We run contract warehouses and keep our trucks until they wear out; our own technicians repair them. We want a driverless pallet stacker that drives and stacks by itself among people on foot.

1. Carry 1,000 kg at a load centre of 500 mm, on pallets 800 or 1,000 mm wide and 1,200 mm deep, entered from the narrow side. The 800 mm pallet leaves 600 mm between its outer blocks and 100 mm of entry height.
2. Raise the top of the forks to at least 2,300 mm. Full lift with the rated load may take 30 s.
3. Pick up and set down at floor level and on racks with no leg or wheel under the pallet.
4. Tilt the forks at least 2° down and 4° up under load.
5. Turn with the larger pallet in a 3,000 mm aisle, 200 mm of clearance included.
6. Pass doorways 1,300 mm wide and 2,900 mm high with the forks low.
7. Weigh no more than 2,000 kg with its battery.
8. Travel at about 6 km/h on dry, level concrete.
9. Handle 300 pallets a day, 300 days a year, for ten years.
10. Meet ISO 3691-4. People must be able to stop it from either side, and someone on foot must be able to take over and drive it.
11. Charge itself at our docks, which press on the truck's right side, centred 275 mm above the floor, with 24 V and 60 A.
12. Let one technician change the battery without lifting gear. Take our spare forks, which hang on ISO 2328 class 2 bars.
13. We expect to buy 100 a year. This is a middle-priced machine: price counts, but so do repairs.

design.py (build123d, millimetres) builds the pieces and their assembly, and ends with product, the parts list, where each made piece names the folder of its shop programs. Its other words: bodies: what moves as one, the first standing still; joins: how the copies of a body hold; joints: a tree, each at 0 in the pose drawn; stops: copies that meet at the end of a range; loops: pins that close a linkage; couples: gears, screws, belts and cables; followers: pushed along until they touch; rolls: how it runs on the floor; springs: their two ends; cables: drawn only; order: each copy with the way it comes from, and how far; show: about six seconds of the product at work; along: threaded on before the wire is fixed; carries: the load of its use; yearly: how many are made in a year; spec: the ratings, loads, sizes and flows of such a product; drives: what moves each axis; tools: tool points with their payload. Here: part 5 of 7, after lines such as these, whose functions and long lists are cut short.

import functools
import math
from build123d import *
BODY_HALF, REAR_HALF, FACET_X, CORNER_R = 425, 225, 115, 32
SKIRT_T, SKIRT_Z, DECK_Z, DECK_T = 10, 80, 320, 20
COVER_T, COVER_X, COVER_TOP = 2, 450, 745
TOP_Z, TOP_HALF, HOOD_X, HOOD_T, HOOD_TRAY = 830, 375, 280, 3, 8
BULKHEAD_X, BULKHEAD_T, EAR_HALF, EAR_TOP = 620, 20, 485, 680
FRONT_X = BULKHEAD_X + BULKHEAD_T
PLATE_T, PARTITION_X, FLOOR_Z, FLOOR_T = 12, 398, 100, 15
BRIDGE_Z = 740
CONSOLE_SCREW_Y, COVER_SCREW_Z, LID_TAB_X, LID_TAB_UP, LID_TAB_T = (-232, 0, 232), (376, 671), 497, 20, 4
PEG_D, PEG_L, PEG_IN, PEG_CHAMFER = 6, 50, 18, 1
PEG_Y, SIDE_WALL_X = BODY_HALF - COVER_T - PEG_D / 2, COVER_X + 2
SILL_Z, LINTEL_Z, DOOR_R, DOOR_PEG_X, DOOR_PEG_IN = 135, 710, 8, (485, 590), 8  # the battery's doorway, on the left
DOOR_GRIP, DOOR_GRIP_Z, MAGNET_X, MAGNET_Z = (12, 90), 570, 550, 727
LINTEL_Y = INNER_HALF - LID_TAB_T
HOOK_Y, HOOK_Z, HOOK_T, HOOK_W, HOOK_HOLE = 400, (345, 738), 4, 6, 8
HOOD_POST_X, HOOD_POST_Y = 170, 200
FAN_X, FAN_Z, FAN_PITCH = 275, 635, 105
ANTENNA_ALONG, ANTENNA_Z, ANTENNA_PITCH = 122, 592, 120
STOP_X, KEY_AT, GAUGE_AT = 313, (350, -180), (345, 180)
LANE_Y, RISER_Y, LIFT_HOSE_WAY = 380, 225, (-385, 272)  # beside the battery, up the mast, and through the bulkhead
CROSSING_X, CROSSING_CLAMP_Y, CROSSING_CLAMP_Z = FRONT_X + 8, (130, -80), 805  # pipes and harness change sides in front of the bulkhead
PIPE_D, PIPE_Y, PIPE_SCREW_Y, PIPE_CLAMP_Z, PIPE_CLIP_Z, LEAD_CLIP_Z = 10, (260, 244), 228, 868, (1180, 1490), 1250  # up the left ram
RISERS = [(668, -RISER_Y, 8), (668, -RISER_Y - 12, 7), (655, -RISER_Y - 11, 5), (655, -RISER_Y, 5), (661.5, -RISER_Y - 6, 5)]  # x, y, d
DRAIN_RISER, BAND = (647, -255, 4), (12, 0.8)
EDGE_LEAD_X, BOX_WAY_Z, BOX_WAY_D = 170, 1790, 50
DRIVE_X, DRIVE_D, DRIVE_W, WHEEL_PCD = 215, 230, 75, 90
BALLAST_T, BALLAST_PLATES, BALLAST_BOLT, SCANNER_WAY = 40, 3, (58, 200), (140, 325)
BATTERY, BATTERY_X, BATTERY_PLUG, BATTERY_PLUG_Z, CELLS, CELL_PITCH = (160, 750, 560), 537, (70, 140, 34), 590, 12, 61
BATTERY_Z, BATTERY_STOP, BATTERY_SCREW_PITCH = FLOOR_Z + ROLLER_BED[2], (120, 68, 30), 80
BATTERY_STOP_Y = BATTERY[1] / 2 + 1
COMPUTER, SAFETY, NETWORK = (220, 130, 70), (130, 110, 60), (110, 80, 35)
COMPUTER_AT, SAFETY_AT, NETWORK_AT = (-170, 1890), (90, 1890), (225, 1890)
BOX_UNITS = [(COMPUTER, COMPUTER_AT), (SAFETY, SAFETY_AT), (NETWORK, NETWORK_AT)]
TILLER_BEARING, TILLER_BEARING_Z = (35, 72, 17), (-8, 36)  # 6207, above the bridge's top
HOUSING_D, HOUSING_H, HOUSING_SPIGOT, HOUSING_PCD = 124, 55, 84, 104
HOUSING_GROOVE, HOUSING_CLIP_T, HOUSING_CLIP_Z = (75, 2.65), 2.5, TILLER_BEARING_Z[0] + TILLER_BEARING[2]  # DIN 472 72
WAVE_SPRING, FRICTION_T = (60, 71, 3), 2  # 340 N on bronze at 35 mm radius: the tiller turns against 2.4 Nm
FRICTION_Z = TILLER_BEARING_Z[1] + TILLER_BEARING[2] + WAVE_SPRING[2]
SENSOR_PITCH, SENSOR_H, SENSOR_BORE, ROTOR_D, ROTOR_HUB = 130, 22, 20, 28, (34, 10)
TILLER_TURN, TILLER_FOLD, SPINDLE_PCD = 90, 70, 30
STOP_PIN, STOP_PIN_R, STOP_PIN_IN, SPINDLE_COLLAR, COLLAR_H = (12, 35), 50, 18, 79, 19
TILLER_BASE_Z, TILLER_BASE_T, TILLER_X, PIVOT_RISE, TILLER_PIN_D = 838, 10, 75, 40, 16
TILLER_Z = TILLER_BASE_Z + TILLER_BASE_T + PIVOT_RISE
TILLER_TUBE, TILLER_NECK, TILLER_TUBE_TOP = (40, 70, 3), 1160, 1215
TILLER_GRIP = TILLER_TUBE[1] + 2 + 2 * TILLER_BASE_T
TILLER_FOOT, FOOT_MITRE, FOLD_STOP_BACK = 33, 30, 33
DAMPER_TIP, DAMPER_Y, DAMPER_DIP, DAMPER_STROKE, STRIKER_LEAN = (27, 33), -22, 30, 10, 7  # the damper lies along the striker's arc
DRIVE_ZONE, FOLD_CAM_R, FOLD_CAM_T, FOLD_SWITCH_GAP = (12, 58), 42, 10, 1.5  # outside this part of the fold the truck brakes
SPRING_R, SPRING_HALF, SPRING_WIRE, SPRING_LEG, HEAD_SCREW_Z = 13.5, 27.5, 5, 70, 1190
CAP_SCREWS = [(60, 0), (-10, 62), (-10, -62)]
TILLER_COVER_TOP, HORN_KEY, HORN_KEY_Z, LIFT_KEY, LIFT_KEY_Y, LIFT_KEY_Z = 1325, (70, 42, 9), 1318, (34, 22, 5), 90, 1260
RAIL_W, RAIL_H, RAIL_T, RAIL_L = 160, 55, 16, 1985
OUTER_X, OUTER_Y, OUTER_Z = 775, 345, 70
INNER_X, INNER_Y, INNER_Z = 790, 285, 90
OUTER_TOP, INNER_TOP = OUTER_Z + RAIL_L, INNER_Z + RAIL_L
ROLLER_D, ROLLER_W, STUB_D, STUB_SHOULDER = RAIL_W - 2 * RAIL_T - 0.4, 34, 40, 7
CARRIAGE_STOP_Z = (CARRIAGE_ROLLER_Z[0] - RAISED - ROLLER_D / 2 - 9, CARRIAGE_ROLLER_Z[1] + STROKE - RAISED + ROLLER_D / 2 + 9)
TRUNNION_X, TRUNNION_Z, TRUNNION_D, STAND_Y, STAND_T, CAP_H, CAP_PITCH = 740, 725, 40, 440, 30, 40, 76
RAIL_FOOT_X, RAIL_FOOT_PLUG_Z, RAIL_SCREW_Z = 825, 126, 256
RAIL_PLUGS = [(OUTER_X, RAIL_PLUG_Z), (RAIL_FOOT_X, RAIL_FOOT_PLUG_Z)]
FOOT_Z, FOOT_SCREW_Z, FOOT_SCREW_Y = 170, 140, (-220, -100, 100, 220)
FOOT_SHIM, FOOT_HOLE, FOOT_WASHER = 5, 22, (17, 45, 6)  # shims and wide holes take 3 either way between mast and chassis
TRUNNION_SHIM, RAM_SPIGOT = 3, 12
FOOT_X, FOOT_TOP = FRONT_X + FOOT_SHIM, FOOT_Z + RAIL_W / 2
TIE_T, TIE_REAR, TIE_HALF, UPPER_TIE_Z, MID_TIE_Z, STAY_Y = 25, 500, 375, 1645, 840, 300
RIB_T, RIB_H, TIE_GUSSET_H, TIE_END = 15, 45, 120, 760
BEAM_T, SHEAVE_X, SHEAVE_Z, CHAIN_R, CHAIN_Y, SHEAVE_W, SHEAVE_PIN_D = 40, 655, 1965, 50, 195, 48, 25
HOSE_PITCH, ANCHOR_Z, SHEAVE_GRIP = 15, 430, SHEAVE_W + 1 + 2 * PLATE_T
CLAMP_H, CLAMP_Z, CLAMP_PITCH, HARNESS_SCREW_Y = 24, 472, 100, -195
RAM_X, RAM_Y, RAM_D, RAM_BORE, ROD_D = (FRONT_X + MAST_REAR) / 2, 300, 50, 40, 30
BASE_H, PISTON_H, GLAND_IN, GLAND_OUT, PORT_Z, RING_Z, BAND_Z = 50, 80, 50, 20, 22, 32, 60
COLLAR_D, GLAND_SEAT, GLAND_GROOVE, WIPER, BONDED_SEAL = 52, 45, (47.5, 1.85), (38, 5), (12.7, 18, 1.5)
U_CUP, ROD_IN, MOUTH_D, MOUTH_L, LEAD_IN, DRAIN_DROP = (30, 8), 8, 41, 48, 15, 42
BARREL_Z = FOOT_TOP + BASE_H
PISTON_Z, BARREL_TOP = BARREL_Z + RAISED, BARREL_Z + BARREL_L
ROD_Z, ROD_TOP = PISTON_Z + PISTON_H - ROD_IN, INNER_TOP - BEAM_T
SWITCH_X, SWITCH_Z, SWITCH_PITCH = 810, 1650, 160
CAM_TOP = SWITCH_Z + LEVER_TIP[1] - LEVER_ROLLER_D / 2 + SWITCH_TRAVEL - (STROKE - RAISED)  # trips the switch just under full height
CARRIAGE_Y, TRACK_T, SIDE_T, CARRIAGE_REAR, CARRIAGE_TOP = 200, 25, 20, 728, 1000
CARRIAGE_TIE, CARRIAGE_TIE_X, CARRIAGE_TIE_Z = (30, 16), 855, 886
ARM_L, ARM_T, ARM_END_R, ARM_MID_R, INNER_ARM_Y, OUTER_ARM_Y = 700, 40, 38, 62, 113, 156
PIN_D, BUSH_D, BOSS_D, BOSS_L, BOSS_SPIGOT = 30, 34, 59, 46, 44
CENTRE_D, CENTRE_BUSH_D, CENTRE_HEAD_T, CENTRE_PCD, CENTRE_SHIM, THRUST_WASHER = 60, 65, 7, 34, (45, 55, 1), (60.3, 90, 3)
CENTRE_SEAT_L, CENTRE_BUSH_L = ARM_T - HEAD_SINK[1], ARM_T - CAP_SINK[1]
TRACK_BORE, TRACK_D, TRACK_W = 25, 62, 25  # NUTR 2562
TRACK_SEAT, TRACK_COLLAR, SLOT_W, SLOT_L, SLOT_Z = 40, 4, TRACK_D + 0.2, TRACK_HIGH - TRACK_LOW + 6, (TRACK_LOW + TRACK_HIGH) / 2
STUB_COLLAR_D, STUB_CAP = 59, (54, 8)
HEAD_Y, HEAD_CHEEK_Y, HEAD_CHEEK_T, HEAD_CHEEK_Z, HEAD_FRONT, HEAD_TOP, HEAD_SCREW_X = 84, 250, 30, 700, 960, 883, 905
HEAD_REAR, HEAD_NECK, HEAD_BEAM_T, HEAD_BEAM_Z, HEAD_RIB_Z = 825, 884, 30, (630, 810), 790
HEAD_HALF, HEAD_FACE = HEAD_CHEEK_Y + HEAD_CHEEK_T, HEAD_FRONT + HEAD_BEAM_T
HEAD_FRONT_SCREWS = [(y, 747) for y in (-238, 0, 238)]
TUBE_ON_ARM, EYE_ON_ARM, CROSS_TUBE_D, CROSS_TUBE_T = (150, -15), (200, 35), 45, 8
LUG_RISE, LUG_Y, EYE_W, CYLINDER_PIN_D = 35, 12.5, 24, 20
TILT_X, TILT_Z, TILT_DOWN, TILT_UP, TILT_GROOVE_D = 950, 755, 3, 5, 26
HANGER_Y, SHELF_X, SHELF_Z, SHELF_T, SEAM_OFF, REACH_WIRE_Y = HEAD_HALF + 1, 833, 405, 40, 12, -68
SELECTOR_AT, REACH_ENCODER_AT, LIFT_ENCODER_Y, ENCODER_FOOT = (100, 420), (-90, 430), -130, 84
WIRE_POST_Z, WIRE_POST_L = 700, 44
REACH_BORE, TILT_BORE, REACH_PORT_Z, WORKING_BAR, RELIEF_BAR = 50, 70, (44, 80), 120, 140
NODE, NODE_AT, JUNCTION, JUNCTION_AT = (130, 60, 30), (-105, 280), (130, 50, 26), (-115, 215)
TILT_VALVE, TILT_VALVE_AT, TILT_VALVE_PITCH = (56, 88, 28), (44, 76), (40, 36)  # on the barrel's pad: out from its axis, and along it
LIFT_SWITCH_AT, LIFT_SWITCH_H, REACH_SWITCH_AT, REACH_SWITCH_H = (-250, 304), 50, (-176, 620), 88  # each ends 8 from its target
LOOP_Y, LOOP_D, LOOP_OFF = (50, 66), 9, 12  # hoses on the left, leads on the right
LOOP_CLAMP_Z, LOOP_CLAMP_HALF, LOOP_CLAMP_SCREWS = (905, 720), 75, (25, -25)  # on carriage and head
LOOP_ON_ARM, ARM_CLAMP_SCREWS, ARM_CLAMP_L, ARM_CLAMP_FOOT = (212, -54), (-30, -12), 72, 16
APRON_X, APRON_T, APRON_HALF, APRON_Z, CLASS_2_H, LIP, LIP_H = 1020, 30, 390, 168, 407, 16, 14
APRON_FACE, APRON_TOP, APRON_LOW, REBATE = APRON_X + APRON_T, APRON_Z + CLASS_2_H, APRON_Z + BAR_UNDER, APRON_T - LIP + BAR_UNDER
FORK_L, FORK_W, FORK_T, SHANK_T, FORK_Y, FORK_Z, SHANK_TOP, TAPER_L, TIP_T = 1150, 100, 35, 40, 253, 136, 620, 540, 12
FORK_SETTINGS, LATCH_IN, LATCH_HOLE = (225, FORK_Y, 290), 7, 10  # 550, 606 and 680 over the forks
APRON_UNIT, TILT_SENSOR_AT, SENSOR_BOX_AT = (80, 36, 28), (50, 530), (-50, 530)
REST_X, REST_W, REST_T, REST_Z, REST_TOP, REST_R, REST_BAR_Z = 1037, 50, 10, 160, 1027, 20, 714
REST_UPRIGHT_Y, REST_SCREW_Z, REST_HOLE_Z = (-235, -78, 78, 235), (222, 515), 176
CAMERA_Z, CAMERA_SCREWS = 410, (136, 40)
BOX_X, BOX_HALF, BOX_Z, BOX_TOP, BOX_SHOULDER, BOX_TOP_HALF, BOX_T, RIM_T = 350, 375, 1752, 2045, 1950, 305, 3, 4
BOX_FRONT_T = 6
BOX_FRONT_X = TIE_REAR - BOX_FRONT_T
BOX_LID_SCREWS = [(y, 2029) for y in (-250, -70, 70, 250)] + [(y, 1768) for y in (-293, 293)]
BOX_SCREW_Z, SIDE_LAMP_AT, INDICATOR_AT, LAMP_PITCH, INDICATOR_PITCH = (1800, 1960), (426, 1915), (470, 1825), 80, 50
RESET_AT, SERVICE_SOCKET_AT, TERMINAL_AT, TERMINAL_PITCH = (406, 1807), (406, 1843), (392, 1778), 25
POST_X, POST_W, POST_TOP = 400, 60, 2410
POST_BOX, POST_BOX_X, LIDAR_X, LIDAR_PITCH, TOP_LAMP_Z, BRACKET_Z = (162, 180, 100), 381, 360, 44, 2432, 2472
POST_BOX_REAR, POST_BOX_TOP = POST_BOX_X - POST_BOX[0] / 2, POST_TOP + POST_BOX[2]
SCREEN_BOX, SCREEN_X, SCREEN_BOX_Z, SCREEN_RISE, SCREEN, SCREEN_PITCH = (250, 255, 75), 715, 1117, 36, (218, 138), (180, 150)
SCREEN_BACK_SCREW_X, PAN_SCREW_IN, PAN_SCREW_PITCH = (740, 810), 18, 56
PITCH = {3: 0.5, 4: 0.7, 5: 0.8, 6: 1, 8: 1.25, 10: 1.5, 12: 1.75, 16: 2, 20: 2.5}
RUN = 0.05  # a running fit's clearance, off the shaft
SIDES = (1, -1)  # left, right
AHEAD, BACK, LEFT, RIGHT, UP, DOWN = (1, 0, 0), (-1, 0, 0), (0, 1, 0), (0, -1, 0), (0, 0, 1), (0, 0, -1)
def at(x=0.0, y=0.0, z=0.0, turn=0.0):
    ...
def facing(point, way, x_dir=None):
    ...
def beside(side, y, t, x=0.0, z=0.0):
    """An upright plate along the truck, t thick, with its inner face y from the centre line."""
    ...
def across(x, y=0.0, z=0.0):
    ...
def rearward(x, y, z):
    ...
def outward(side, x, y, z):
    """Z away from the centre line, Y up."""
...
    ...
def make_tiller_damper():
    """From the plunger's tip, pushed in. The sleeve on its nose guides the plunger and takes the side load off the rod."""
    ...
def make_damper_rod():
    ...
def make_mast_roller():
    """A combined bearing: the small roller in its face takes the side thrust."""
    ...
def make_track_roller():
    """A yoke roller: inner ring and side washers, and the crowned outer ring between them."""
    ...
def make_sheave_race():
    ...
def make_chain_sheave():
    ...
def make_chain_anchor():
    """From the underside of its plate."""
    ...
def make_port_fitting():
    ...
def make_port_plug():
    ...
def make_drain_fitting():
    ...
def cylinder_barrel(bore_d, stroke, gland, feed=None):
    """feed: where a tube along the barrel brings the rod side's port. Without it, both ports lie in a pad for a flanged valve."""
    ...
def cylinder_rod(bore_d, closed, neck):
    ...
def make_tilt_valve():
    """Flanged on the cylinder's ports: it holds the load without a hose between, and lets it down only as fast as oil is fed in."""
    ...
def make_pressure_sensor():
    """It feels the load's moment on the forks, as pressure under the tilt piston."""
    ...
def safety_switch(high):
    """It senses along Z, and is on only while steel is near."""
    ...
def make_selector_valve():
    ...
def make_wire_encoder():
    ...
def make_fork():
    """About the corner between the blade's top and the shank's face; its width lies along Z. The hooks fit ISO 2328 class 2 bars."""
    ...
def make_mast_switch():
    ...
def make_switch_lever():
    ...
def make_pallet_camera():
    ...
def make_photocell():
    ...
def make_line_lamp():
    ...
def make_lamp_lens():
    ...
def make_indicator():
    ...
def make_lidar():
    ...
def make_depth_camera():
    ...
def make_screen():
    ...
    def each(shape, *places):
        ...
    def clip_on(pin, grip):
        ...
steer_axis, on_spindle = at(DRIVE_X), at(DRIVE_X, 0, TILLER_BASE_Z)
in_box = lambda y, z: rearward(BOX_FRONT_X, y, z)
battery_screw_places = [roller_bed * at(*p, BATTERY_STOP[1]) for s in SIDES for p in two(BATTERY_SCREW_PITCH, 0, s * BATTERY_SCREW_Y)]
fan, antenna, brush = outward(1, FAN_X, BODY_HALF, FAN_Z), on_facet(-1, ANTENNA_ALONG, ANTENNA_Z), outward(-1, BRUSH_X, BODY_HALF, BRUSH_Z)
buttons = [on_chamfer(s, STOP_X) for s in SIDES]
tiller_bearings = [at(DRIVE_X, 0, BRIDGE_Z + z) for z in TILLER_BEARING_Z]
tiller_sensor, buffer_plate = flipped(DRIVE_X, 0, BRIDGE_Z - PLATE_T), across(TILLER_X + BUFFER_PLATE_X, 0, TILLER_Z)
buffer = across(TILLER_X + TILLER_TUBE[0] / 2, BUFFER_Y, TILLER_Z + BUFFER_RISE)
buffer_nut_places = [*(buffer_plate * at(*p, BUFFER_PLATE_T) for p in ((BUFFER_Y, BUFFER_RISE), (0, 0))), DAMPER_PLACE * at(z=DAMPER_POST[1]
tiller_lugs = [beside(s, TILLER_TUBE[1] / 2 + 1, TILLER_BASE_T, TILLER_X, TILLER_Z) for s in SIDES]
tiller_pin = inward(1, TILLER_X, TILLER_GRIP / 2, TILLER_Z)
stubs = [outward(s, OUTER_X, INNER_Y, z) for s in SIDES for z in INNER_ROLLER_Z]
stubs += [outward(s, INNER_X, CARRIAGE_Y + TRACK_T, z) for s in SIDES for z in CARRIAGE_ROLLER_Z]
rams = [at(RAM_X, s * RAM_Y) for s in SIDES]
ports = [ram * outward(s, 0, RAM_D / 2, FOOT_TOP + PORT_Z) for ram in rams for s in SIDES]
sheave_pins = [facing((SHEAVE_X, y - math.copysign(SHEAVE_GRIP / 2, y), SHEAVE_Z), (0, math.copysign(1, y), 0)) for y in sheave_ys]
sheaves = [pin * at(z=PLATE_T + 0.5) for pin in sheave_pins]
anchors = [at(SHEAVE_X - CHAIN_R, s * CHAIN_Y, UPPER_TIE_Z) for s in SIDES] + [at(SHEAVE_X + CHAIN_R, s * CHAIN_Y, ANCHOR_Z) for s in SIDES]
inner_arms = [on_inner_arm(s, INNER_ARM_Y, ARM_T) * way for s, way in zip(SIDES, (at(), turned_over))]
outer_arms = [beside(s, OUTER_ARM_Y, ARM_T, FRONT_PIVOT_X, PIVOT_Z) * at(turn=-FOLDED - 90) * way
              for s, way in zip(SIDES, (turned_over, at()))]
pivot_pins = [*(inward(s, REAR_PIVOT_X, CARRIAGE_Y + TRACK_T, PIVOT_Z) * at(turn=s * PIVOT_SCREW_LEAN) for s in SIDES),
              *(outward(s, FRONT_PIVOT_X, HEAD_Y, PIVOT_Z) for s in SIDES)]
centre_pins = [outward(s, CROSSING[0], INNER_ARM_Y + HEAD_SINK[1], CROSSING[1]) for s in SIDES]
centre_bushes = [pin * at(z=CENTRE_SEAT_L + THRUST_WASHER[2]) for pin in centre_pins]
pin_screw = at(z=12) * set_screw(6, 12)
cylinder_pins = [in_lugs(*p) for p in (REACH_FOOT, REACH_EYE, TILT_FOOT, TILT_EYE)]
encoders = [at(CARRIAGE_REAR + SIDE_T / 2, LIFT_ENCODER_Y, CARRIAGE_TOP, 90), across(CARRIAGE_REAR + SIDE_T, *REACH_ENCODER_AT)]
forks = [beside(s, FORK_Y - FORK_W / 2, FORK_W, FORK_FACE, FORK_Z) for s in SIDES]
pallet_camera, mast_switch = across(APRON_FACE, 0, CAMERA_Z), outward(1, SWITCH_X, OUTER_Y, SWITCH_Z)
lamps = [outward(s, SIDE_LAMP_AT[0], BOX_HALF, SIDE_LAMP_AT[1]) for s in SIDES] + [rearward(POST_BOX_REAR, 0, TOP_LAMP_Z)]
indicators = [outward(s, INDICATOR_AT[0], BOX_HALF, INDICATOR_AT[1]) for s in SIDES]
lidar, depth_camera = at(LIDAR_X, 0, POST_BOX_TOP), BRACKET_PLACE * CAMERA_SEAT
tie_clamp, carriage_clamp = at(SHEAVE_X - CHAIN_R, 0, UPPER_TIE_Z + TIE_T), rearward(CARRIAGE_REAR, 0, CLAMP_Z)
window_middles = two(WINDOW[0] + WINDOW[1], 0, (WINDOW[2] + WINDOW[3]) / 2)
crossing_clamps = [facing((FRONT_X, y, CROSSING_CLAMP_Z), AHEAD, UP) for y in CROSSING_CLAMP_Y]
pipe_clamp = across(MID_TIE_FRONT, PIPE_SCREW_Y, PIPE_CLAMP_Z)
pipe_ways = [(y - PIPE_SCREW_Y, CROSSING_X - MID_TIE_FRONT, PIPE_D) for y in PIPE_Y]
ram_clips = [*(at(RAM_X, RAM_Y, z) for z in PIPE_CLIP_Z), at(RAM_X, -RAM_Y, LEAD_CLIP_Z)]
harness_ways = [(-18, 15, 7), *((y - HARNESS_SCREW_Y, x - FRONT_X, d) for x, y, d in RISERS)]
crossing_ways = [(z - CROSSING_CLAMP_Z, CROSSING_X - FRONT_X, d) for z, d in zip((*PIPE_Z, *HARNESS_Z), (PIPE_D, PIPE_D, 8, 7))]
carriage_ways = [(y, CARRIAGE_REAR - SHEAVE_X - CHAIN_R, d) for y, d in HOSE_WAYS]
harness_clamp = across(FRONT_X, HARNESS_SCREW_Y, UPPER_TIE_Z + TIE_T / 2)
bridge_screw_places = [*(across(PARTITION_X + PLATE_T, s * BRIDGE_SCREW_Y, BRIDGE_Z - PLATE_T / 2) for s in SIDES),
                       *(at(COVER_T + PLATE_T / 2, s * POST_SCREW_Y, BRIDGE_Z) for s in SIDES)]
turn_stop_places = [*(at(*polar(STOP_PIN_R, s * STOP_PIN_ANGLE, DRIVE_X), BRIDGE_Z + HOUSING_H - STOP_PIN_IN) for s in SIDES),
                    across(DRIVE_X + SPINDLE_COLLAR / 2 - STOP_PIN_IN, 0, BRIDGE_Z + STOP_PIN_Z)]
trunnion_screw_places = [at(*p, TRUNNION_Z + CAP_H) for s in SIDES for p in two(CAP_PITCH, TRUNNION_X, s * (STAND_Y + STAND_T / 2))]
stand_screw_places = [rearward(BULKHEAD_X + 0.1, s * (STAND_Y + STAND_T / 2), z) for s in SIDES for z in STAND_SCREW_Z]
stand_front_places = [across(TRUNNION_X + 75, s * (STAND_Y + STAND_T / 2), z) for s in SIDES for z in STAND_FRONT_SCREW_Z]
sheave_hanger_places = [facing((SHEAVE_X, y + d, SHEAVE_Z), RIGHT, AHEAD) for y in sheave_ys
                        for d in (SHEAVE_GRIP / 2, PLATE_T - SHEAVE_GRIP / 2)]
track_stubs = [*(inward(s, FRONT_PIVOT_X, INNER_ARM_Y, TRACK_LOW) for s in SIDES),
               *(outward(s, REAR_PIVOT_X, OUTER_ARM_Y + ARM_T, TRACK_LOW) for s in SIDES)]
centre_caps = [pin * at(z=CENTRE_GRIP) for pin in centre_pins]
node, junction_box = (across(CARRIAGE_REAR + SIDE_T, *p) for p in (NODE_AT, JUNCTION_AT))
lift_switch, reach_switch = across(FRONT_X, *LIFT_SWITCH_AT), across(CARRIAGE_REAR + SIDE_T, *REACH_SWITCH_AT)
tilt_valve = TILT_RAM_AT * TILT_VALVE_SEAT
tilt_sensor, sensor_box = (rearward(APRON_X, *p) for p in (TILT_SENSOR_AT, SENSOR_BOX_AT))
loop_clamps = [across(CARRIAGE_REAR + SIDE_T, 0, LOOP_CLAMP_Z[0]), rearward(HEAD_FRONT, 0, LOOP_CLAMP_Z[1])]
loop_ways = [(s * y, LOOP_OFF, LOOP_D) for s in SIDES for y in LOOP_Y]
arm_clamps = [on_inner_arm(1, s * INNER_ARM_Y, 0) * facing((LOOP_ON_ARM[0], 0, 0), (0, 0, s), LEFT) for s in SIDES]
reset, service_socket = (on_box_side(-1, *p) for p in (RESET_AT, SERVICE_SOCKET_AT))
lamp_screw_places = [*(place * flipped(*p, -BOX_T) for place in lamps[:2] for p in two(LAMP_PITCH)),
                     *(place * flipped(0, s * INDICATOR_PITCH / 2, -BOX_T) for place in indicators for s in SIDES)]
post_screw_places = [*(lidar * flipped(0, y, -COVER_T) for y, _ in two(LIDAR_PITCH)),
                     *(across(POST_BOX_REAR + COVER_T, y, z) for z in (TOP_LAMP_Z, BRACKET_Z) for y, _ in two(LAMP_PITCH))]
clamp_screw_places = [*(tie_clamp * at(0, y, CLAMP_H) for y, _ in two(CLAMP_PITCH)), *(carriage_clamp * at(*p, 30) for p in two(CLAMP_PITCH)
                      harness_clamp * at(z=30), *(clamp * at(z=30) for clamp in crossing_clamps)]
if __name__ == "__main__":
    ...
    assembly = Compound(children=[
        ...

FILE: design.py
        at(BATTERY_X, 0, BATTERY_Z) * make_battery(),  # Battery-1
        outward(1, BATTERY_X, BATTERY[1] / 2, BATTERY_PLUG_Z) * make_battery_plug(),  # Battery plug-1
        *each(make_battery_stop(), *(beside(s, BATTERY_STOP_Y, BATTERY_STOP[2], BATTERY_X, FLOOR_Z) for s in SIDES)),  # Battery stop
        *each(cap_screw(10, 80), *battery_screw_places),  # Battery screw
        beside(1, BODY_HALF - COVER_T, COVER_T) * make_battery_door(),  # Battery door-1
        *each(make_cover_peg(), *(at(x, PEG_Y, SILL_Z - DOOR_PEG_IN) for x in DOOR_PEG_X)),  # Door peg
        outward(1, MAGNET_X, LINTEL_Y, MAGNET_Z) * make_door_magnet(),  # Door magnet-1

        at(z=BRIDGE_Z - PLATE_T) * make_bridge(),  # Bridge-1
        *each(button_screw(6, 25), *bridge_screw_places),  # Bridge screw
        at(DRIVE_X, 0, BRIDGE_Z) * make_tiller_housing(),  # Tiller housing-1
        *each(cap_screw(8, 25), *(flipped(*p, BRIDGE_Z - PLATE_T) for p in ring(HOUSING_PCD, 4, 45, DRIVE_X))),  # Housing screw
        *each(sleeve(TILLER_BEARING[0], 47, TILLER_BEARING[2]), *tiller_bearings),  # Tiller bearing inner
        *each(sleeve(47.4, *TILLER_BEARING[1:]), *tiller_bearings),  # Tiller bearing outer
        tiller_bearings[0] * at(z=TILLER_BEARING[2]) * circlip(62, HOUSING_GROOVE[0], HOUSING_CLIP_T, 61),  # Housing circlip-1
        tiller_bearings[0] * at(z=TILLER_BEARING[2] + HOUSING_CLIP_T) * make_tiller_spacer(),  # Tiller spacer-1
        tiller_bearings[1] * at(z=TILLER_BEARING[2]) * sleeve(*WAVE_SPRING),  # Wave spring-1
        at(DRIVE_X, 0, BRIDGE_Z + FRICTION_Z) * make_friction_plate(),  # Friction plate-1
        at(DRIVE_X, 0, BRIDGE_Z) * make_tiller_spindle(),  # Tiller spindle-1
        tiller_bearings[0] * flipped() * shaft_clip(TILLER_BEARING[0]),  # Spindle circlip-1
        *each(dowel(*STOP_PIN), *turn_stop_places),  # Turn stop
        tiller_sensor * make_tiller_sensor(),  # Tiller sensor-1
        tiller_sensor * make_sensor_rotor(),  # Sensor rotor-1
        tiller_sensor * ROTOR_SCREW_SEAT * at(z=6 - (ROTOR_HUB[0] - SENSOR_BORE + RUN) / 2) * set_screw(4, 6),  # Rotor set screw-1
        *each(cap_screw(5, 16), *(flipped(*p, BRIDGE_Z - PLATE_T - 4) for p in two(SENSOR_PITCH, DRIVE_X))),  # Tiller sensor screw
        on_spindle * make_tiller_base(),  # Tiller base-1
        *each(make_tiller_lug(), *tiller_lugs),  # Tiller lug
        at(TILLER_X - FOLD_STOP_BACK, 0, TILLER_Z - PIVOT_RISE) * make_fold_stop(),  # Fold stop-1
        buffer_plate * make_buffer_plate(),  # Buffer plate-1
        buffer * make_tiller_buffer(),  # Tiller buffer-1
        buffer * make_buffer_pad(),  # Buffer pad-1
        DAMPER_POST_PLACE * make_damper_post(),  # Damper post-1
        DAMPER_PLACE * make_tiller_damper(),  # Tiller damper-1
        DAMPER_PLACE * make_damper_rod(),  # Damper rod-1
        across(TILLER_X + FOLD_CAM_R + FOLD_SWITCH_GAP, 0, TILLER_Z) * threaded_sensor(12, 0, 40),  # Fold switch-1
        *each(nut(12, 17, 4), *buffer_nut_places),  # Buffer nut
        *each(cap_screw(8, 20), *(on_spindle * at(*p, TILLER_BASE_T) for p in ring(SPINDLE_PCD, 4, 45))),  # Tiller base screw
        on_spindle * make_tiller_cap(),  # Tiller cap-1
        *each(cap_screw(5, 16), *(on_spindle * at(*p, TILLER_BASE_T + 6) for p in CAP_SCREWS)),  # Tiller cap screw
        at(TILLER_X, 0, TILLER_Z) * make_tiller_arm(),  # Tiller arm-1
        beside(1, -FOLD_CAM_T / 2, FOLD_CAM_T, TILLER_X, TILLER_Z) * make_fold_cam(),  # Fold cam-1
        beside(1, DAMPER_Y - FOLD_CAM_T / 2, FOLD_CAM_T, TILLER_X, TILLER_Z) * make_striker(),  # Striker-1
        at(TILLER_X, 0, TILLER_Z) * make_tiller_spring(),  # Tiller spring-1
        tiller_pin * make_tiller_pin(),  # Tiller pin-1
        tiller_pin * at(z=TILLER_GRIP) * shim_pack(TILLER_PIN_D),  # Tiller shim-1
        *each(pin_screw, *(lug * TILLER_SCREW_SEAT for lug in tiller_lugs)),  # Tiller set screw
        clip_on(tiller_pin, TILLER_GRIP) * shaft_clip(TILLER_PIN_D),  # Tiller circlip-1
        at(TILLER_X) * make_tiller_head(),  # Tiller head-1
        *each(make_butterfly(), *(outward(s, TILLER_X - 18, 54, 1370) for s in SIDES)),  # Butterfly
        at(TILLER_X, 0, 1395) * make_belly_button(),  # Belly button-1
        at(TILLER_X) * HORN_KEY_SEAT * tiller_key(HORN_KEY),  # Horn key-1
        *each(tiller_key(LIFT_KEY), *(across(TILLER_X - 16, s * LIFT_KEY_Y, LIFT_KEY_Z) for s in SIDES)),  # Lift key
        *each(button_screw(6, 16), *(across(TILLER_X + 26, s * 18, HEAD_SCREW_Z) for s in SIDES)),  # Tiller head screw
        *each(clinch_nut(6), *(rearward(TILLER_X + TILLER_TUBE[0] / 2 - TILLER_TUBE[2], s * 18, HEAD_SCREW_Z) for s in SIDES)),  # Tiller nut

        at() * make_rear_cover(),  # Rear cover-1
        *each(make_cover_peg(), *(across(SIDE_WALL_X + PEG_IN - PEG_L, -PEG_Y, z) for z in COVER_SCREW_Z)),  # Cover peg
        *each(make_cover_hook(), *(at(z=z - HOOK_T / 2) for z in HOOK_Z)),  # Cover hook
        *each(button_screw(6, 12), *(rearward(0, 0, z) for z in COVER_SCREW_Z)),  # Cover screw
        fan * at(z=-COVER_T) * make_fan(),  # Fan-1
        fan * make_fan_guard(),  # Fan guard-1
        *each(button_screw(4, 16), *(fan * at(*p, 2) for p in four(FAN_PITCH, FAN_PITCH))),  # Fan screw
        antenna * make_antenna(),  # Antenna-1
        *each(button_screw(5, 10), *(antenna * flipped(0, s * ANTENNA_PITCH / 2, -COVER_T) for s in SIDES)),  # Antenna screw
        at() * make_hood(),  # Hood-1
        *each(make_hood_post(), *(at(HOOD_POST_X, s * HOOD_POST_Y, BRIDGE_Z) for s in SIDES)),  # Hood post
        *each(sleeve(6.4, 18, 1.6), *(at(HOOD_POST_X, s * HOOD_POST_Y, TOP_Z - HOOD_TRAY) for s in SIDES)),  # Hood washer
        *each(cap_screw(6, 100), *(at(HOOD_POST_X, s * HOOD_POST_Y, TOP_Z - HOOD_TRAY + 1.6) for s in SIDES)),  # Hood screw
        at() * make_console(),  # Console-1
        at() * make_battery_lid(),  # Battery lid-1
        *each(button_screw(6, 12), *(at(PARTITION_X + PLATE_T / 2, y, TOP_Z) for y in CONSOLE_SCREW_Y), *LID_SCREWS, *LID_TAB_SCREWS),  # Lid screw
        *each(sleeve(22.5, 52, 1.5), *buttons),  # Stop collar
        *each(make_stop_button(), *(place * at(z=1.5) for place in buttons)),  # Stop button
        at(*KEY_AT, TOP_Z) * make_key_switch(),  # Key switch-1
        *each(nut(22, 27, 5), *(place * flipped(z=-COVER_T) for place in (*buttons, at(*KEY_AT, TOP_Z)))),  # Button nut
        at(*GAUGE_AT, TOP_Z) * make_gauge(),  # Battery gauge-1
        flipped(*GAUGE_AT, TOP_Z - COVER_T) * nut(52, 60, 6),  # Gauge nut-1

        *each(make_mast_stand(), *(beside(s, STAND_Y, STAND_T, TRUNNION_X, TRUNNION_Z) for s in SIDES)),  # Mast stand
        *each(sunk_screw(10, 40), *stand_screw_places),  # Stand screw
        *each(button_screw(6, 12), *stand_front_places),  # Stand front screw
        *each(make_trunnion_cap(), *(beside(s, STAND_Y, STAND_T, TRUNNION_X, TRUNNION_Z) for s in SIDES)),  # Trunnion cap
        *each(cap_screw(16, 70), *trunnion_screw_places),  # Trunnion screw
        at(OUTER_X, OUTER_Y, OUTER_Z, 180) * make_outer_rail_left(),  # Outer rail left-1
        at(OUTER_X, -OUTER_Y, OUTER_Z) * make_outer_rail_right(),  # Outer rail right-1
        *each(make_port_plug(), *(outward(s, x, OUTER_Y, z) for s in SIDES for x, z in RAIL_PLUGS)),  # Rail plug
        *each(button_screw(6, 12), *(outward(s, RAIL_FOOT_X, OUTER_Y, RAIL_SCREW_Z) for s in SIDES)),  # Rail screw
        facing((FOOT_X, -OUTER_Y, FOOT_Z), LEFT, UP) * make_mast_foot(),  # Mast foot-1
        *each(make_foot_shim(), *(across(FRONT_X, y, FOOT_SCREW_Z) for y in FOOT_SCREW_Y)),  # Foot shim
        *each(sleeve(*FOOT_WASHER), *(across(FOOT_X + RAIL_T, y, FOOT_SCREW_Z) for y in FOOT_SCREW_Y)),  # Foot washer
        *each(cap_screw(16, 45), *(across(FOOT_X + RAIL_T + FOOT_WASHER[2], y, FOOT_SCREW_Z) for y in FOOT_SCREW_Y)),  # Foot screw
        at(z=MID_TIE_Z) * make_mid_tie(),  # Mid tie-1
        at(z=UPPER_TIE_Z) * make_upper_tie(),  # Upper tie-1
        facing((FRONT_X - RIB_T / 2, OUTER_Y - RIB_T, UPPER_TIE_Z - RIB_H / 2), RIGHT, AHEAD) * make_chain_beam(),  # Chain beam-1
        *each(make_tie_gusset(), *(beside(s, OUTER_Y - RIB_T, RIB_T, 0, UPPER_TIE_Z) for s in SIDES)),  # Tie gusset
        at(z=OUTER_TOP - TIE_T) * make_top_tie(),  # Top tie-1
        *each(make_box_stay(), *(beside(s, STAY_Y - PLATE_T / 2, PLATE_T) for s in SIDES)),  # Box stay
        *each(make_trunnion(), *(outward(s, TRUNNION_X, OUTER_Y, TRUNNION_Z) for s in SIDES)),  # Trunnion
        *each(sleeve(TRUNNION_D + 0.1, 50, TRUNNION_SHIM), *(inward(s, TRUNNION_X, STAND_Y, TRUNNION_Z) for s in SIDES)),  # Trunnion shim
        mast_switch * make_mast_switch(),  # Mast switch-1
        mast_switch * make_switch_lever(),  # Switch lever-1
        *each(cap_screw(6, 16), *(mast_switch * at(0, s * SWITCH_PITCH / 2, 4) for s in SIDES)),  # Mast switch screw
        *each(make_ram_base(), *(ram * at(z=FOOT_TOP) for ram in rams)),  # Ram base
        *each(make_ram_barrel(), *(at(RAM_X, s * RAM_Y, BARREL_Z, s * 90) for s in SIDES)),  # Ram barrel
        *each(make_drain_fitting(), *(inward(s, RAM_X, RAM_Y - RAM_D / 2, BARREL_TOP - DRAIN_DROP) for s in SIDES)),  # Drain fitting
        *each(make_ram_collar(), *(ram * at(z=BARREL_TOP) for ram in rams)),  # Ram collar
        *each(make_ram_gland(), *(ram * at(z=BARREL_TOP) for ram in rams)),  # Ram gland
        *each(sleeve(ROD_D, *WIPER), *(ram * at(z=BARREL_TOP + GLAND_OUT - WIPER[1]) for ram in rams)),  # Rod wiper
        *each(circlip(40, GLAND_GROOVE[0], 1.75, 38.5), *(ram * at(z=BARREL_TOP + GLAND_OUT + 0.1) for ram in rams)),  # Gland circlip
        *each(set_screw(10, 40), *(outward(s, RAM_X, RAM_Y + RAM_D / 2 + 40, UPPER_TIE_Z + TIE_T / 2) for s in SIDES)),  # Ram clamp screw
        ports[0] * make_port_plug(),  # Port plug-1
        *each(make_port_fitting(), *ports[1:]),  # Burst valve

        *each(make_ram_rod(), *(ram * at(z=ROD_Z) for ram in rams)),  # Ram rod
        *each(make_ram_piston(), *(ram * at(z=PISTON_Z) for ram in rams)),  # Ram piston
        *each(make_piston_seal(), *(ram * at(z=PISTON_Z + RING_Z) for ram in rams)),  # Piston seal
        *each(make_guide_band(), *(ram * at(z=PISTON_Z + BAND_Z) for ram in rams)),  # Guide band
        *each(sleeve(*BONDED_SEAL), *(ram * flipped(z=PISTON_Z + 20) for ram in rams)),  # Piston screw seal
        *each(cap_screw(12, 80), *(ram * flipped(z=PISTON_Z + 20 - BONDED_SEAL[2]) for ram in rams)),  # Piston screw
        *each(cap_screw(12, 60), *(ram * at(z=INNER_TOP) for ram in rams)),  # Rod screw

        at(INNER_X, INNER_Y, INNER_Z, 180) * make_inner_rail(),  # Inner rail-1
        at(INNER_X, -INNER_Y, INNER_Z) * make_inner_rail(-1),  # Inner rail right-1
        at(z=ROD_TOP) * make_cross_beam(),  # Cross beam-1
        across(INNER_X - RAIL_W / 2 - PLATE_T, 0, INNER_Z + 30) * make_lower_tie(),  # Lower tie-1
        at(z=CAM_TOP - PLATE_T) * make_switch_cam(),  # Switch cam-1
        *each(make_sheave_hanger(), *sheave_hanger_places),  # Sheave hanger
        *each(make_roller_stub(), *stubs),  # Roller stub
        *each(make_mast_roller(), *(stub * at(z=STUB_SHOULDER) for stub in stubs)),  # Mast roller
        *each(cap_screw(12, 16), *(inward(s, INNER_X, INNER_Y - RAIL_T, z) for z in CARRIAGE_STOP_Z for s in SIDES)),  # Carriage stop
        *each(make_sheave_pin(), *sheave_pins),  # Sheave pin
        *each(shim_pack(SHEAVE_PIN_D), *(pin * at(z=SHEAVE_GRIP) for pin in sheave_pins)),  # Sheave shim
        *each(shaft_clip(SHEAVE_PIN_D), *(clip_on(pin, SHEAVE_GRIP) for pin in sheave_pins)),  # Sheave circlip
        *each(pin_screw, *(hanger * HANGER_SCREW_SEAT for hanger in sheave_hanger_places)),  # Sheave set screw
        *each(make_sheave_race(), *sheaves[:2]),  # Sheave race
        *each(make_chain_sheave(), *sheaves[:2]),  # Chain sheave
        sheaves[2] * make_hose_pulley(),  # Hose pulley-1
        *each(make_chain_anchor(), *anchors),  # Chain anchor
        *each(nut(16, 24, 14.8), *(place * at(z=TIE_T) for place in anchors)),  # Anchor lock nut
        *each(nut(16, 24, 14.8), *(place * flipped() for place in anchors)),  # Anchor nut

        *each(make_carriage_side(), *(beside(s, CARRIAGE_Y, TRACK_T) for s in SIDES)),  # Carriage side
        across(CARRIAGE_REAR) * make_carriage_back(),  # Carriage back-1
        facing((CARRIAGE_TIE_X, CARRIAGE_Y, CARRIAGE_TIE_Z), RIGHT, AHEAD) * make_carriage_tie(),  # Carriage tie-1
        *each(make_chain_lug(), *(at(CARRIAGE_REAR, s * CHAIN_Y, ANCHOR_Z) for s in SIDES)),  # Chain lug
        *each(make_pivot_boss(), *(pin * at(z=TRACK_T) for pin in pivot_pins)),  # Pivot boss
        *each(make_cylinder_lug(), *LUG_PLACES),  # Cylinder lug
        SELECTOR * make_selector_valve(),  # Selector valve-1
        *each(make_wire_encoder(), *encoders),  # Wire encoder
        node * cased_unit(NODE),  # Carriage node-1
        *each(cap_screw(5, 12), *(node * at(*p, 4) for p in unit_screws(NODE))),  # Node screw
        junction_box * cased_unit(JUNCTION),  # Junction box-1
        *each(cap_screw(5, 12), *(junction_box * at(*p, 4) for p in unit_screws(JUNCTION))),  # Junction screw
        lift_switch * safety_switch(LIFT_SWITCH_H),  # Lift switch-1
        reach_switch * safety_switch(REACH_SWITCH_H),  # Reach switch-1
        *each(cap_screw(6, 16), *(place * at(*p, 4) for place in (lift_switch, reach_switch) for p in switch_screws())),  # Safety switch screw
        across(FRONT_X, LIFT_ENCODER_Y, WIRE_POST_Z) * make_wire_post(),  # Wire post-1
        across(FRONT_X + WIRE_POST_L, LIFT_ENCODER_Y, WIRE_POST_Z) * cap_screw(6, 60),  # Lift wire screw-1
        rearward(SHELF_X, REACH_WIRE_Y, SHELF_Z + SHELF_T / 2) * button_screw(6, 12),  # Reach wire screw-1
        *each(cap_screw(6, 16), *(place * at(*p, 4) for place in (*encoders, SELECTOR) for p in two(ENCODER_FOOT))),  # Carriage screw
        *each(make_inner_arm(), *inner_arms),  # Inner arm
        *each(make_outer_arm(), *outer_arms),  # Outer arm
        on_inner_arm(1, -INNER_ARM_Y, 2 * INNER_ARM_Y) * at(*TUBE_ON_ARM) * make_cross_tube(),  # Cross tube-1
        *each(make_arm_lever(), *LEVER_PLACES),  # Arm lever
        *each(make_centre_pin(), *centre_pins),  # Centre pin
        *each(sleeve(CENTRE_D, CENTRE_BUSH_D, CENTRE_BUSH_L), *centre_bushes),  # Centre bush
        *each(sleeve(*THRUST_WASHER), *(bush * at(z=z) for bush in centre_bushes for z in (-THRUST_WASHER[2], CENTRE_BUSH_L))),  # Thrust washer
        *each(sleeve(*CENTRE_SHIM), *(cap * flipped() for cap in centre_caps)),  # Centre shim
        *each(make_centre_cap(), *centre_caps),  # Centre cap
        *each(sunk_screw(8, 25), *(cap * at(*p, CENTRE_HEAD_T - 0.1) for cap in centre_caps for p in ring(CENTRE_PCD, 4, 45))),  # Centre screw
        *each(sleeve(PIN_D, BUSH_D, ARM_T), *inner_arms, *outer_arms),  # Arm bush
        *each(make_pivot_pin(), *pivot_pins),  # Pivot pin
        *each(shim_pack(PIN_D), *(pin * at(z=PIVOT_GRIP) for pin in pivot_pins)),  # Pivot shim
        *each(shaft_clip(PIN_D), *(clip_on(pin, PIVOT_GRIP) for pin in pivot_pins)),  # Pivot circlip
        *each(set_screw(8, 12), *(pin * facing((0, (PIN_D - RUN) / 2 + 12, TRACK_T + BOSS_L / 2), LEFT) for pin in pivot_pins)),  # Pivot set screw
        *each(make_track_stub(), *(stub * flipped() for stub in track_stubs)),  # Track stub
        *each(make_stub_cap(), *(stub * flipped(z=-ARM_T) for stub in track_stubs)),  # Stub cap
        *each(cap_screw(16, 30), *(stub * flipped(z=-ARM_T - STUB_CAP[1]) for stub in track_stubs)),  # Stub screw
        *each(make_track_roller(), *(stub * at(z=TRACK_COLLAR) for stub in track_stubs)),  # Track roller
        *each(shaft_clip(TRACK_BORE), *(stub * at(z=TRACK_GRIP) for stub in track_stubs)),  # Track circlip
        REACH_RAM_AT * cylinder_barrel(REACH_BORE, REACH_STROKE, 45, REACH_PORT_Z[1]),  # Reach cylinder-1
        REACH_RAM_AT * cylinder_rod(REACH_BORE, REACH_CLOSED, 56),  # Reach rod-1
        TILT_RAM_AT * cylinder_barrel(TILT_BORE, TILT_OPEN - TILT_CLOSED, 22),  # Tilt cylinder-1
        TILT_RAM_AT * at(z=TILT_LEVEL - TILT_CLOSED) * cylinder_rod(TILT_BORE, TILT_CLOSED, 30),  # Tilt rod-1
        tilt_valve * make_tilt_valve(),  # Tilt valve-1
        *each(cap_screw(6, 30), *(tilt_valve * at(*p, TILT_VALVE[2] - 6) for p in four(*TILT_VALVE_PITCH))),  # Tilt valve screw
        PRESSURE_AT * make_pressure_sensor(),  # Pressure sensor-1
        *each(make_cylinder_pin(), *cylinder_pins),  # Cylinder pin
        *each(shim_pack(CYLINDER_PIN_D), *(pin * at(z=CYLINDER_GRIP) for pin in cylinder_pins)),  # Cylinder shim
        *each(pin_screw, *CYLINDER_SCREW_SEATS),  # Cylinder set screw
        *each(shaft_clip(CYLINDER_PIN_D), *(clip_on(pin, CYLINDER_GRIP) for pin in cylinder_pins)),  # Cylinder circlip
        *each(make_head_side(), *(beside(s, HEAD_Y, TRACK_T) for s in SIDES)),  # Head side
        *each(make_head_cheek(), *(beside(s, HEAD_CHEEK_Y, HEAD_CHEEK_T) for s in SIDES)),  # Head cheek
        across(HEAD_FRONT) * make_head_beam(),  # Head beam-1
        at(z=HEAD_RIB_Z) * make_head_rib(),  # Head rib-1
        at(z=SHELF_Z) * make_head_shelf(),  # Head shelf-1
        at() * make_head_cover(),  # Head cover-1
        *each(button_screw(6, 12), *(at(HEAD_SCREW_X, s * (HEAD_HALF - HEAD_CHEEK_T / 2), HEAD_TOP + COVER_T) for s in SIDES)),  # Head cover screw
        *each(button_screw(6, 12), *(across(HEAD_FACE + COVER_T, *p) for p in HEAD_FRONT_SCREWS)),  # Head front screw
        *each(make_tilt_pin(), *(inward(s, TILT_X, HEAD_HALF, TILT_Z) for s in SIDES)),  # Tilt pin
        *each(set_screw(8, 40), *(flipped(TILT_X, s * (HEAD_HALF - HEAD_CHEEK_T / 2), TILT_Z - TILT_GROOVE_D / 2 - 40) for s in SIDES)),  # Tilt set screw

        across(APRON_X) * make_apron(),  # Apron-1
        *each(make_tilt_hanger(), *(beside(s, HANGER_Y, SIDE_T) for s in SIDES)),  # Tilt hanger
        *each(sleeve(PIN_D, BUSH_D, SIDE_T), *(beside(s, HANGER_Y, SIDE_T, TILT_X, TILT_Z) for s in SIDES)),  # Tilt bush
        *each(make_fork(), *forks),  # Fork
        *each(hex_bolt(8, 55, 13, 5.3), *(at(APRON_FACE - LIP + LATCH_IN, s * FORK_Y, SHANK_TOP) for s in SIDES)),  # Fork latch screw
        *each(make_photocell(), *(fork * PHOTOCELL_SEAT for fork in forks)),  # Photocell
        *each(button_screw(3, 16), *(fork * PHOTOCELL_SEAT * at(0, s * 14, 10) for fork in forks for s in SIDES)),  # Photocell screw
        *each(make_fork_sleeve(), *forks),  # Fork sleeve
        tilt_sensor * cased_unit(APRON_UNIT),  # Tilt sensor-1
        sensor_box * cased_unit(APRON_UNIT),  # Sensor box-1
        *each(cap_screw(5, 12), *(place * at(*p, 4) for place in (tilt_sensor, sensor_box) for p in unit_screws(APRON_UNIT))),  # Apron unit screw
        pallet_camera * make_pallet_camera(),  # Pallet camera-1
        *each(cap_screw(6, 16), *(pallet_camera * at(*p, 4) for p in four(*CAMERA_SCREWS))),  # Pallet camera screw
        across(REST_X) * make_backrest_frame(),  # Backrest frame-1
        facing((REST_X, APRON_HALF, REST_BAR_Z), RIGHT, AHEAD) * make_backrest_bar(),  # Backrest bar-1
        *each(make_backrest_upright(), *(at(REST_X + 16, y, REST_BAR_Z + 4) for y in REST_UPRIGHT_Y)),  # Backrest upright
        *each(cap_screw(12, 30), *(outward(s, REST_X, APRON_HALF + REST_T, z) for s in SIDES for z in REST_SCREW_Z)),  # Backrest screw

        at() * make_box_shell(),  # Box shell-1
        at(z=BOX_Z) * make_box_floor(),  # Box floor-1
        across(BOX_FRONT_X) * make_box_front(),  # Box front-1
        across(BOX_X + COVER_T) * make_box_rim(),  # Box rim-1
        across(BOX_X) * make_box_lid(),  # Box lid-1
        *each(button_screw(4, 8), *(rearward(BOX_X, *p) for p in BOX_LID_SCREWS)),  # Box lid screw
        *each(cap_screw(6, 16), *(in_box(s * STAY_Y, z) for s in SIDES for z in BOX_SCREW_Z)),  # Box screw
        in_box(*COMPUTER_AT) * cased_unit(COMPUTER),  # Computer-1
        in_box(*SAFETY_AT) * cased_unit(SAFETY),  # Safety controller-1
        in_box(*NETWORK_AT) * cased_unit(NETWORK),  # Network switch-1
        *each(cap_screw(5, 10), *(in_box(*p) * at(z=4) for size, place in BOX_UNITS for p in unit_screws(size, *place))),  # Box unit screw
        reset * make_reset_button(),  # Reset button-1
        service_socket * make_service_socket(),  # Service socket-1
        *each(nut(22, 27, 5), *(place * flipped(z=-BOX_T) for place in (reset, service_socket))),  # Box nut
        on_box_side(1, *TERMINAL_AT) * flipped(z=-BOX_T) * make_box_terminal(),  # Box terminal-1
        *each(button_screw(4, 8), *(on_box_side(1, *p) for p in two(TERMINAL_PITCH, *TERMINAL_AT))),  # Terminal screw
        *each(make_line_lamp(), *lamps),  # Line lamp
        *each(make_lamp_lens(), *lamps),  # Lamp lens
        *each(make_indicator(), *indicators),  # Indicator
        *each(button_screw(5, 10), *lamp_screw_places),  # Lamp screw
        at(POST_X, 0, BOX_TOP) * make_post(),  # Post-1
        POST_BOX_PLACE * make_post_floor(),  # Post floor-1
        POST_BOX_PLACE * make_post_box(),  # Post box-1
        *each(button_screw(3, 6), *(POST_BOX_PLACE * place for place in pan_screws(POST_BOX))),  # Post box screw
        lidar * make_lidar(),  # Lidar-1
        BRACKET_PLACE * make_camera_bracket(),  # Camera bracket-1
        *each(clinch_nut(5), *(rearward(POST_BOX_REAR - BOX_T, y, BRACKET_Z) for y, _ in two(LAMP_PITCH))),  # Bracket nut
        depth_camera * make_depth_camera(),  # Depth camera-1
        *each(button_screw(5, 10), *(depth_camera * flipped(*p, -BOX_T) for p in two(LIDAR_PITCH))),  # Depth camera screw
        *each(button_screw(5, 10), *post_screw_places),  # Post screw
        SCREEN_PLACE * make_screen_back(),  # Screen back-1
        *each(button_screw(6, 12), *(outward(-1, x, OUTER_Y + BOX_T, SCREEN_BOX_Z) for x in SCREEN_BACK_SCREW_X)),  # Screen back screw
        SCREEN_PLACE * make_screen_box(),  # Screen box-1
        SCREEN_PLACE * at(0, SCREEN_RISE) * make_screen(),  # Touchscreen-1
        *each(button_screw(3, 8), *(SCREEN_PLACE * flipped(*p) for p in four(*SCREEN_PITCH, 0, SCREEN_RISE))),  # Screen screw
        *each(button_screw(3, 6), *(SCREEN_PLACE * place for place in pan_screws(SCREEN_BOX))),  # Screen box screw

        *each(edge_trim(BULKHEAD_T), *(across(BULKHEAD_X, *p) for p in window_middles)),  # Bulkhead trim
        *each(edge_trim(PLATE_T), *(across(PARTITION_X, *p) for p in window_middles)),  # Partition trim
        across(BULKHEAD_X, *LIFT_HOSE_WAY) * grommet(36, BULKHEAD_T, (0, 0, 14)),  # Lift hose grommet-1
        *each(grommet(30, DECK_T, (-5, 0, 5), (7, 5, 4)), *(at(SCANNER_WAY[0], s * SCANNER_WAY[1], DECK_Z - DECK_T) for s in SIDES)),  # Deck grommet
        *each(grommet(BOX_WAY_D, BOX_FRONT_T, (0, 0, 40)), *(across(BOX_FRONT_X, s * RISER_Y, BOX_WAY_Z) for s in SIDES)),  # Box grommet
        across(TILLER_X + TILLER_TUBE[0] / 2 - TILLER_TUBE[2], 0, TILLER_Z + 30) * grommet(14, TILLER_TUBE[2], (0, 0, 7)),  # Tiller grommet-1
        SCREEN_PLACE * at(95, 0, SCREEN_BOX[2] - BOX_T) * grommet(24, BOX_T, (0, 0, 7)),  # Screen grommet-1
        across(POST_BOX_REAR - BOX_T, 0, BRACKET_Z) * grommet(12, BOX_T + COVER_T, (0, 0, 5)),  # Post grommet-1
        tie_clamp * make_tie_clamp(),  # Tie clamp-1
        carriage_clamp * edge_clamp(-60, 60, 38, carriage_ways, (-CLAMP_PITCH / 2, CLAMP_PITCH / 2)),  # Carriage clamp-1
        harness_clamp * edge_clamp(-48, 10, 38, harness_ways, (0,)),  # Harness clamp-1
        *each(edge_clamp(-66, 10, 38, crossing_ways, (0,)), *crossing_clamps),  # Crossing clamp
        pipe_clamp * edge_clamp(-10, 42, 24, pipe_ways, (0,)),  # Pipe clamp-1
        pipe_clamp * at(z=16) * cap_screw(6, 25),  # Pipe clamp screw-1
        *each(ram_clip(1, [(CROSSING_X, y, PIPE_D) for y in PIPE_Y]), *ram_clips[:2]),  # Pipe clip
        ram_clips[2] * ram_clip(-1, [*RISERS, DRAIN_RISER]),  # Lead clip-1
        *each(make_clip_band(), *(clip * at(z=(CLAMP_H - BAND[0]) / 2, turn=turn) for clip, turn in zip(ram_clips, (0, 0, 180)))),  # Clip band
        *each(cap_screw(6, 40), *clamp_screw_places),  # Clamp screw
        *each(edge_clamp(-LOOP_CLAMP_HALF, LOOP_CLAMP_HALF, 2 * LOOP_OFF, loop_ways, LOOP_CLAMP_SCREWS), *loop_clamps),  # Loop clamp
        *each(cap_screw(6, 30), *(clamp * at(x, 0, 2 * LOOP_OFF - 8) for clamp in loop_clamps for x in LOOP_CLAMP_SCREWS)),  # Loop clamp screw
        *each(make_arm_clamp(), *arm_clamps),  # Arm clamp
        *each(cap_screw(6, 30), *(clamp * at(x, 0, ARM_CLAMP_FOOT) for clamp in arm_clamps for x in ARM_CLAMP_SCREWS)),  # Arm clamp screw
    ])


# ---- The product
BLACK, WHITE, CREAM, TAN = "#1b1b1f paint", "#eceae2 paint", "#e6d9b4 paint", "#cdb994 plastic"
BRIGHT, DARK, PLASTIC, GREY, ALU = "zinc steel", "blackened steel", "black plastic", "dark grey paint", "aluminium"
S235, S355, DC01 = "mild steel S235", "structural steel S355", "steel DC01"
ALLOY, FREE_CUTTING = "alloy steel 42CrMo4", "free-cutting steel 11SMnPb30"
PIECES, COUNT = {}, {}


def made(material, finish, *names, **words):
    """Each name stands alone, or with its number of copies."""
    for name, count in ((n, 1) if isinstance(n, str) else n for n in names):
        PIECES[name], COUNT[name] = {"folder": name.lower().replace(" ", "_"), "material": material, "finish": finish, **words}, count


def bought(name, count, what, finish=None, grams=None, **words):
    PIECES[name], COUNT[name] = {"bought": what, **({"finish": finish} if finish else {}), **({"grams": grams} if grams else {}), **words}, count


def every(*names):
    """All copies of these pieces; a name with its number stands for that copy."""
    return [copy for name in names for copy in ([f"{name}-{k + 1}" for k in range(COUNT[name])] if name in COUNT else [name])]


def some(name, *numbers):
    return [f"{name}-{k}" for k in numbers]


def thread(d, start, end, male=False, pitch=None):
    return {"male": male, "d": d, "pitch": pitch or PITCH[d], "from": list(start), "to": list(end)}


def taps(d, points, z0, z1):
    return [thread(d, (*p, z0), (*p, z1)) for p in points]


made(S355, BLACK, "Bulkhead", "Skirt", "Deck", "Partition", "Battery floor", "Side wall", "Rear post", ("Leg", 2), ("Gusset", 2), ("Keel", 2),
     ("Wheel cheek", 4), ("Wheel guard", 2), ("Wheel hub", 2), ("Mast stand", 2), ("Trunnion cap", 2), "Outer rail left", "Outer rail right",
     "Mast foot", "Upper tie", "Top tie", ("Box stay", 2), ("Trunnion", 2), ("Ram base", 2), ("Ram barrel", 2), ("Ram collar", 2), "Inner rail",
     "Cross beam", "Lower tie", ("Sheave hanger", 6), ("Roller stub", 8), "Carriage back", ("Chain lug", 2), ("Pivot boss", 4), ("Cylinder lug", 6),
     ("Inner arm", 2), ("Outer arm", 2), "Cross tube", ("Arm lever", 2), ("Head cheek", 2), "Head beam", "Head shelf", "Apron",
     ("Tilt hanger", 2), "Inner rail right", "Chain beam", ("Tie gusset", 2), "Tiller base", "Lintel", "Drive plate", "Head rib",
     "Carriage tie", "Mid tie")
made("wear steel 450 HB", BLACK, ("Carriage side", 2), ("Head side", 2))  # the track rollers run in their slots
made(S235, BLACK, ("Ballast plate", 6), ("Scanner bracket", 2), "Bumper rail", "Steering plate", "Bridge", ("Tiller lug", 2), "Fold stop",
     "Tiller arm", "Backrest frame", "Backrest bar", ("Backrest upright", 4), "Post", "Box rim", "Box front", "Switch cam",
     "Buffer plate", "Fold cam", ("Lid tab", 2), ("Battery guide", 2), ("Battery stop", 2), "Damper post", "Striker")
made(S235, WHITE, ("Cover peg", 2), ("Cover hook", 2))

made(S235, BLACK, ("Door peg", 2), folder="cover_peg")
made(S235, BRIGHT, "Index vane")
made(DC01, BLACK, "Console", "Battery lid", "Head cover", "Box shell", "Box floor", "Box lid", "Post floor", "Post box", "Camera bracket",
     "Screen back", "Screen box", "Battery door")
made(DC01, WHITE, "Rear cover")
made(DC01, CREAM, ("Fork sleeve", 2))
made(ALLOY, DARK, ("Wheel axle", 2), ("Centre pin", 2), ("Pivot pin", 4), ("Cylinder pin", 4), "Ring gear", "Pinion", ("Centre cap", 2),
     ("Track stub", 4), ("Stub cap", 4), "Tiller spindle")
made(ALLOY, BRIGHT, ("Sheave pin", 3), "Tiller pin", ("Tilt pin", 2))
made(FREE_CUTTING, DARK, ("Hub spacer", 2), ("Axle spacer", 4), ("Bumper spacer", 6), ("Steering post", 3), ("Hood post", 2), "Wire post",
     "Tiller housing")
made(S355, DARK, "Tiller spacer")
made("phosphor bronze", "bronze", "Friction plate")
made("cast iron", "cast iron", ("Ram gland", 2), ("Ram piston", 2))
made("hardened shaft steel", "chrome", ("Ram rod", 2))
made("aluminium 5052-H32", ALU, "Electrical panel")
made("acetal (POM)", "#8d8f92 plastic", "Hose pulley")
made("ABS", "#26262b plastic", "Hood")
made("PETG", PLASTIC, "Tiller cap")
made("FR4", "green", "Stop board")
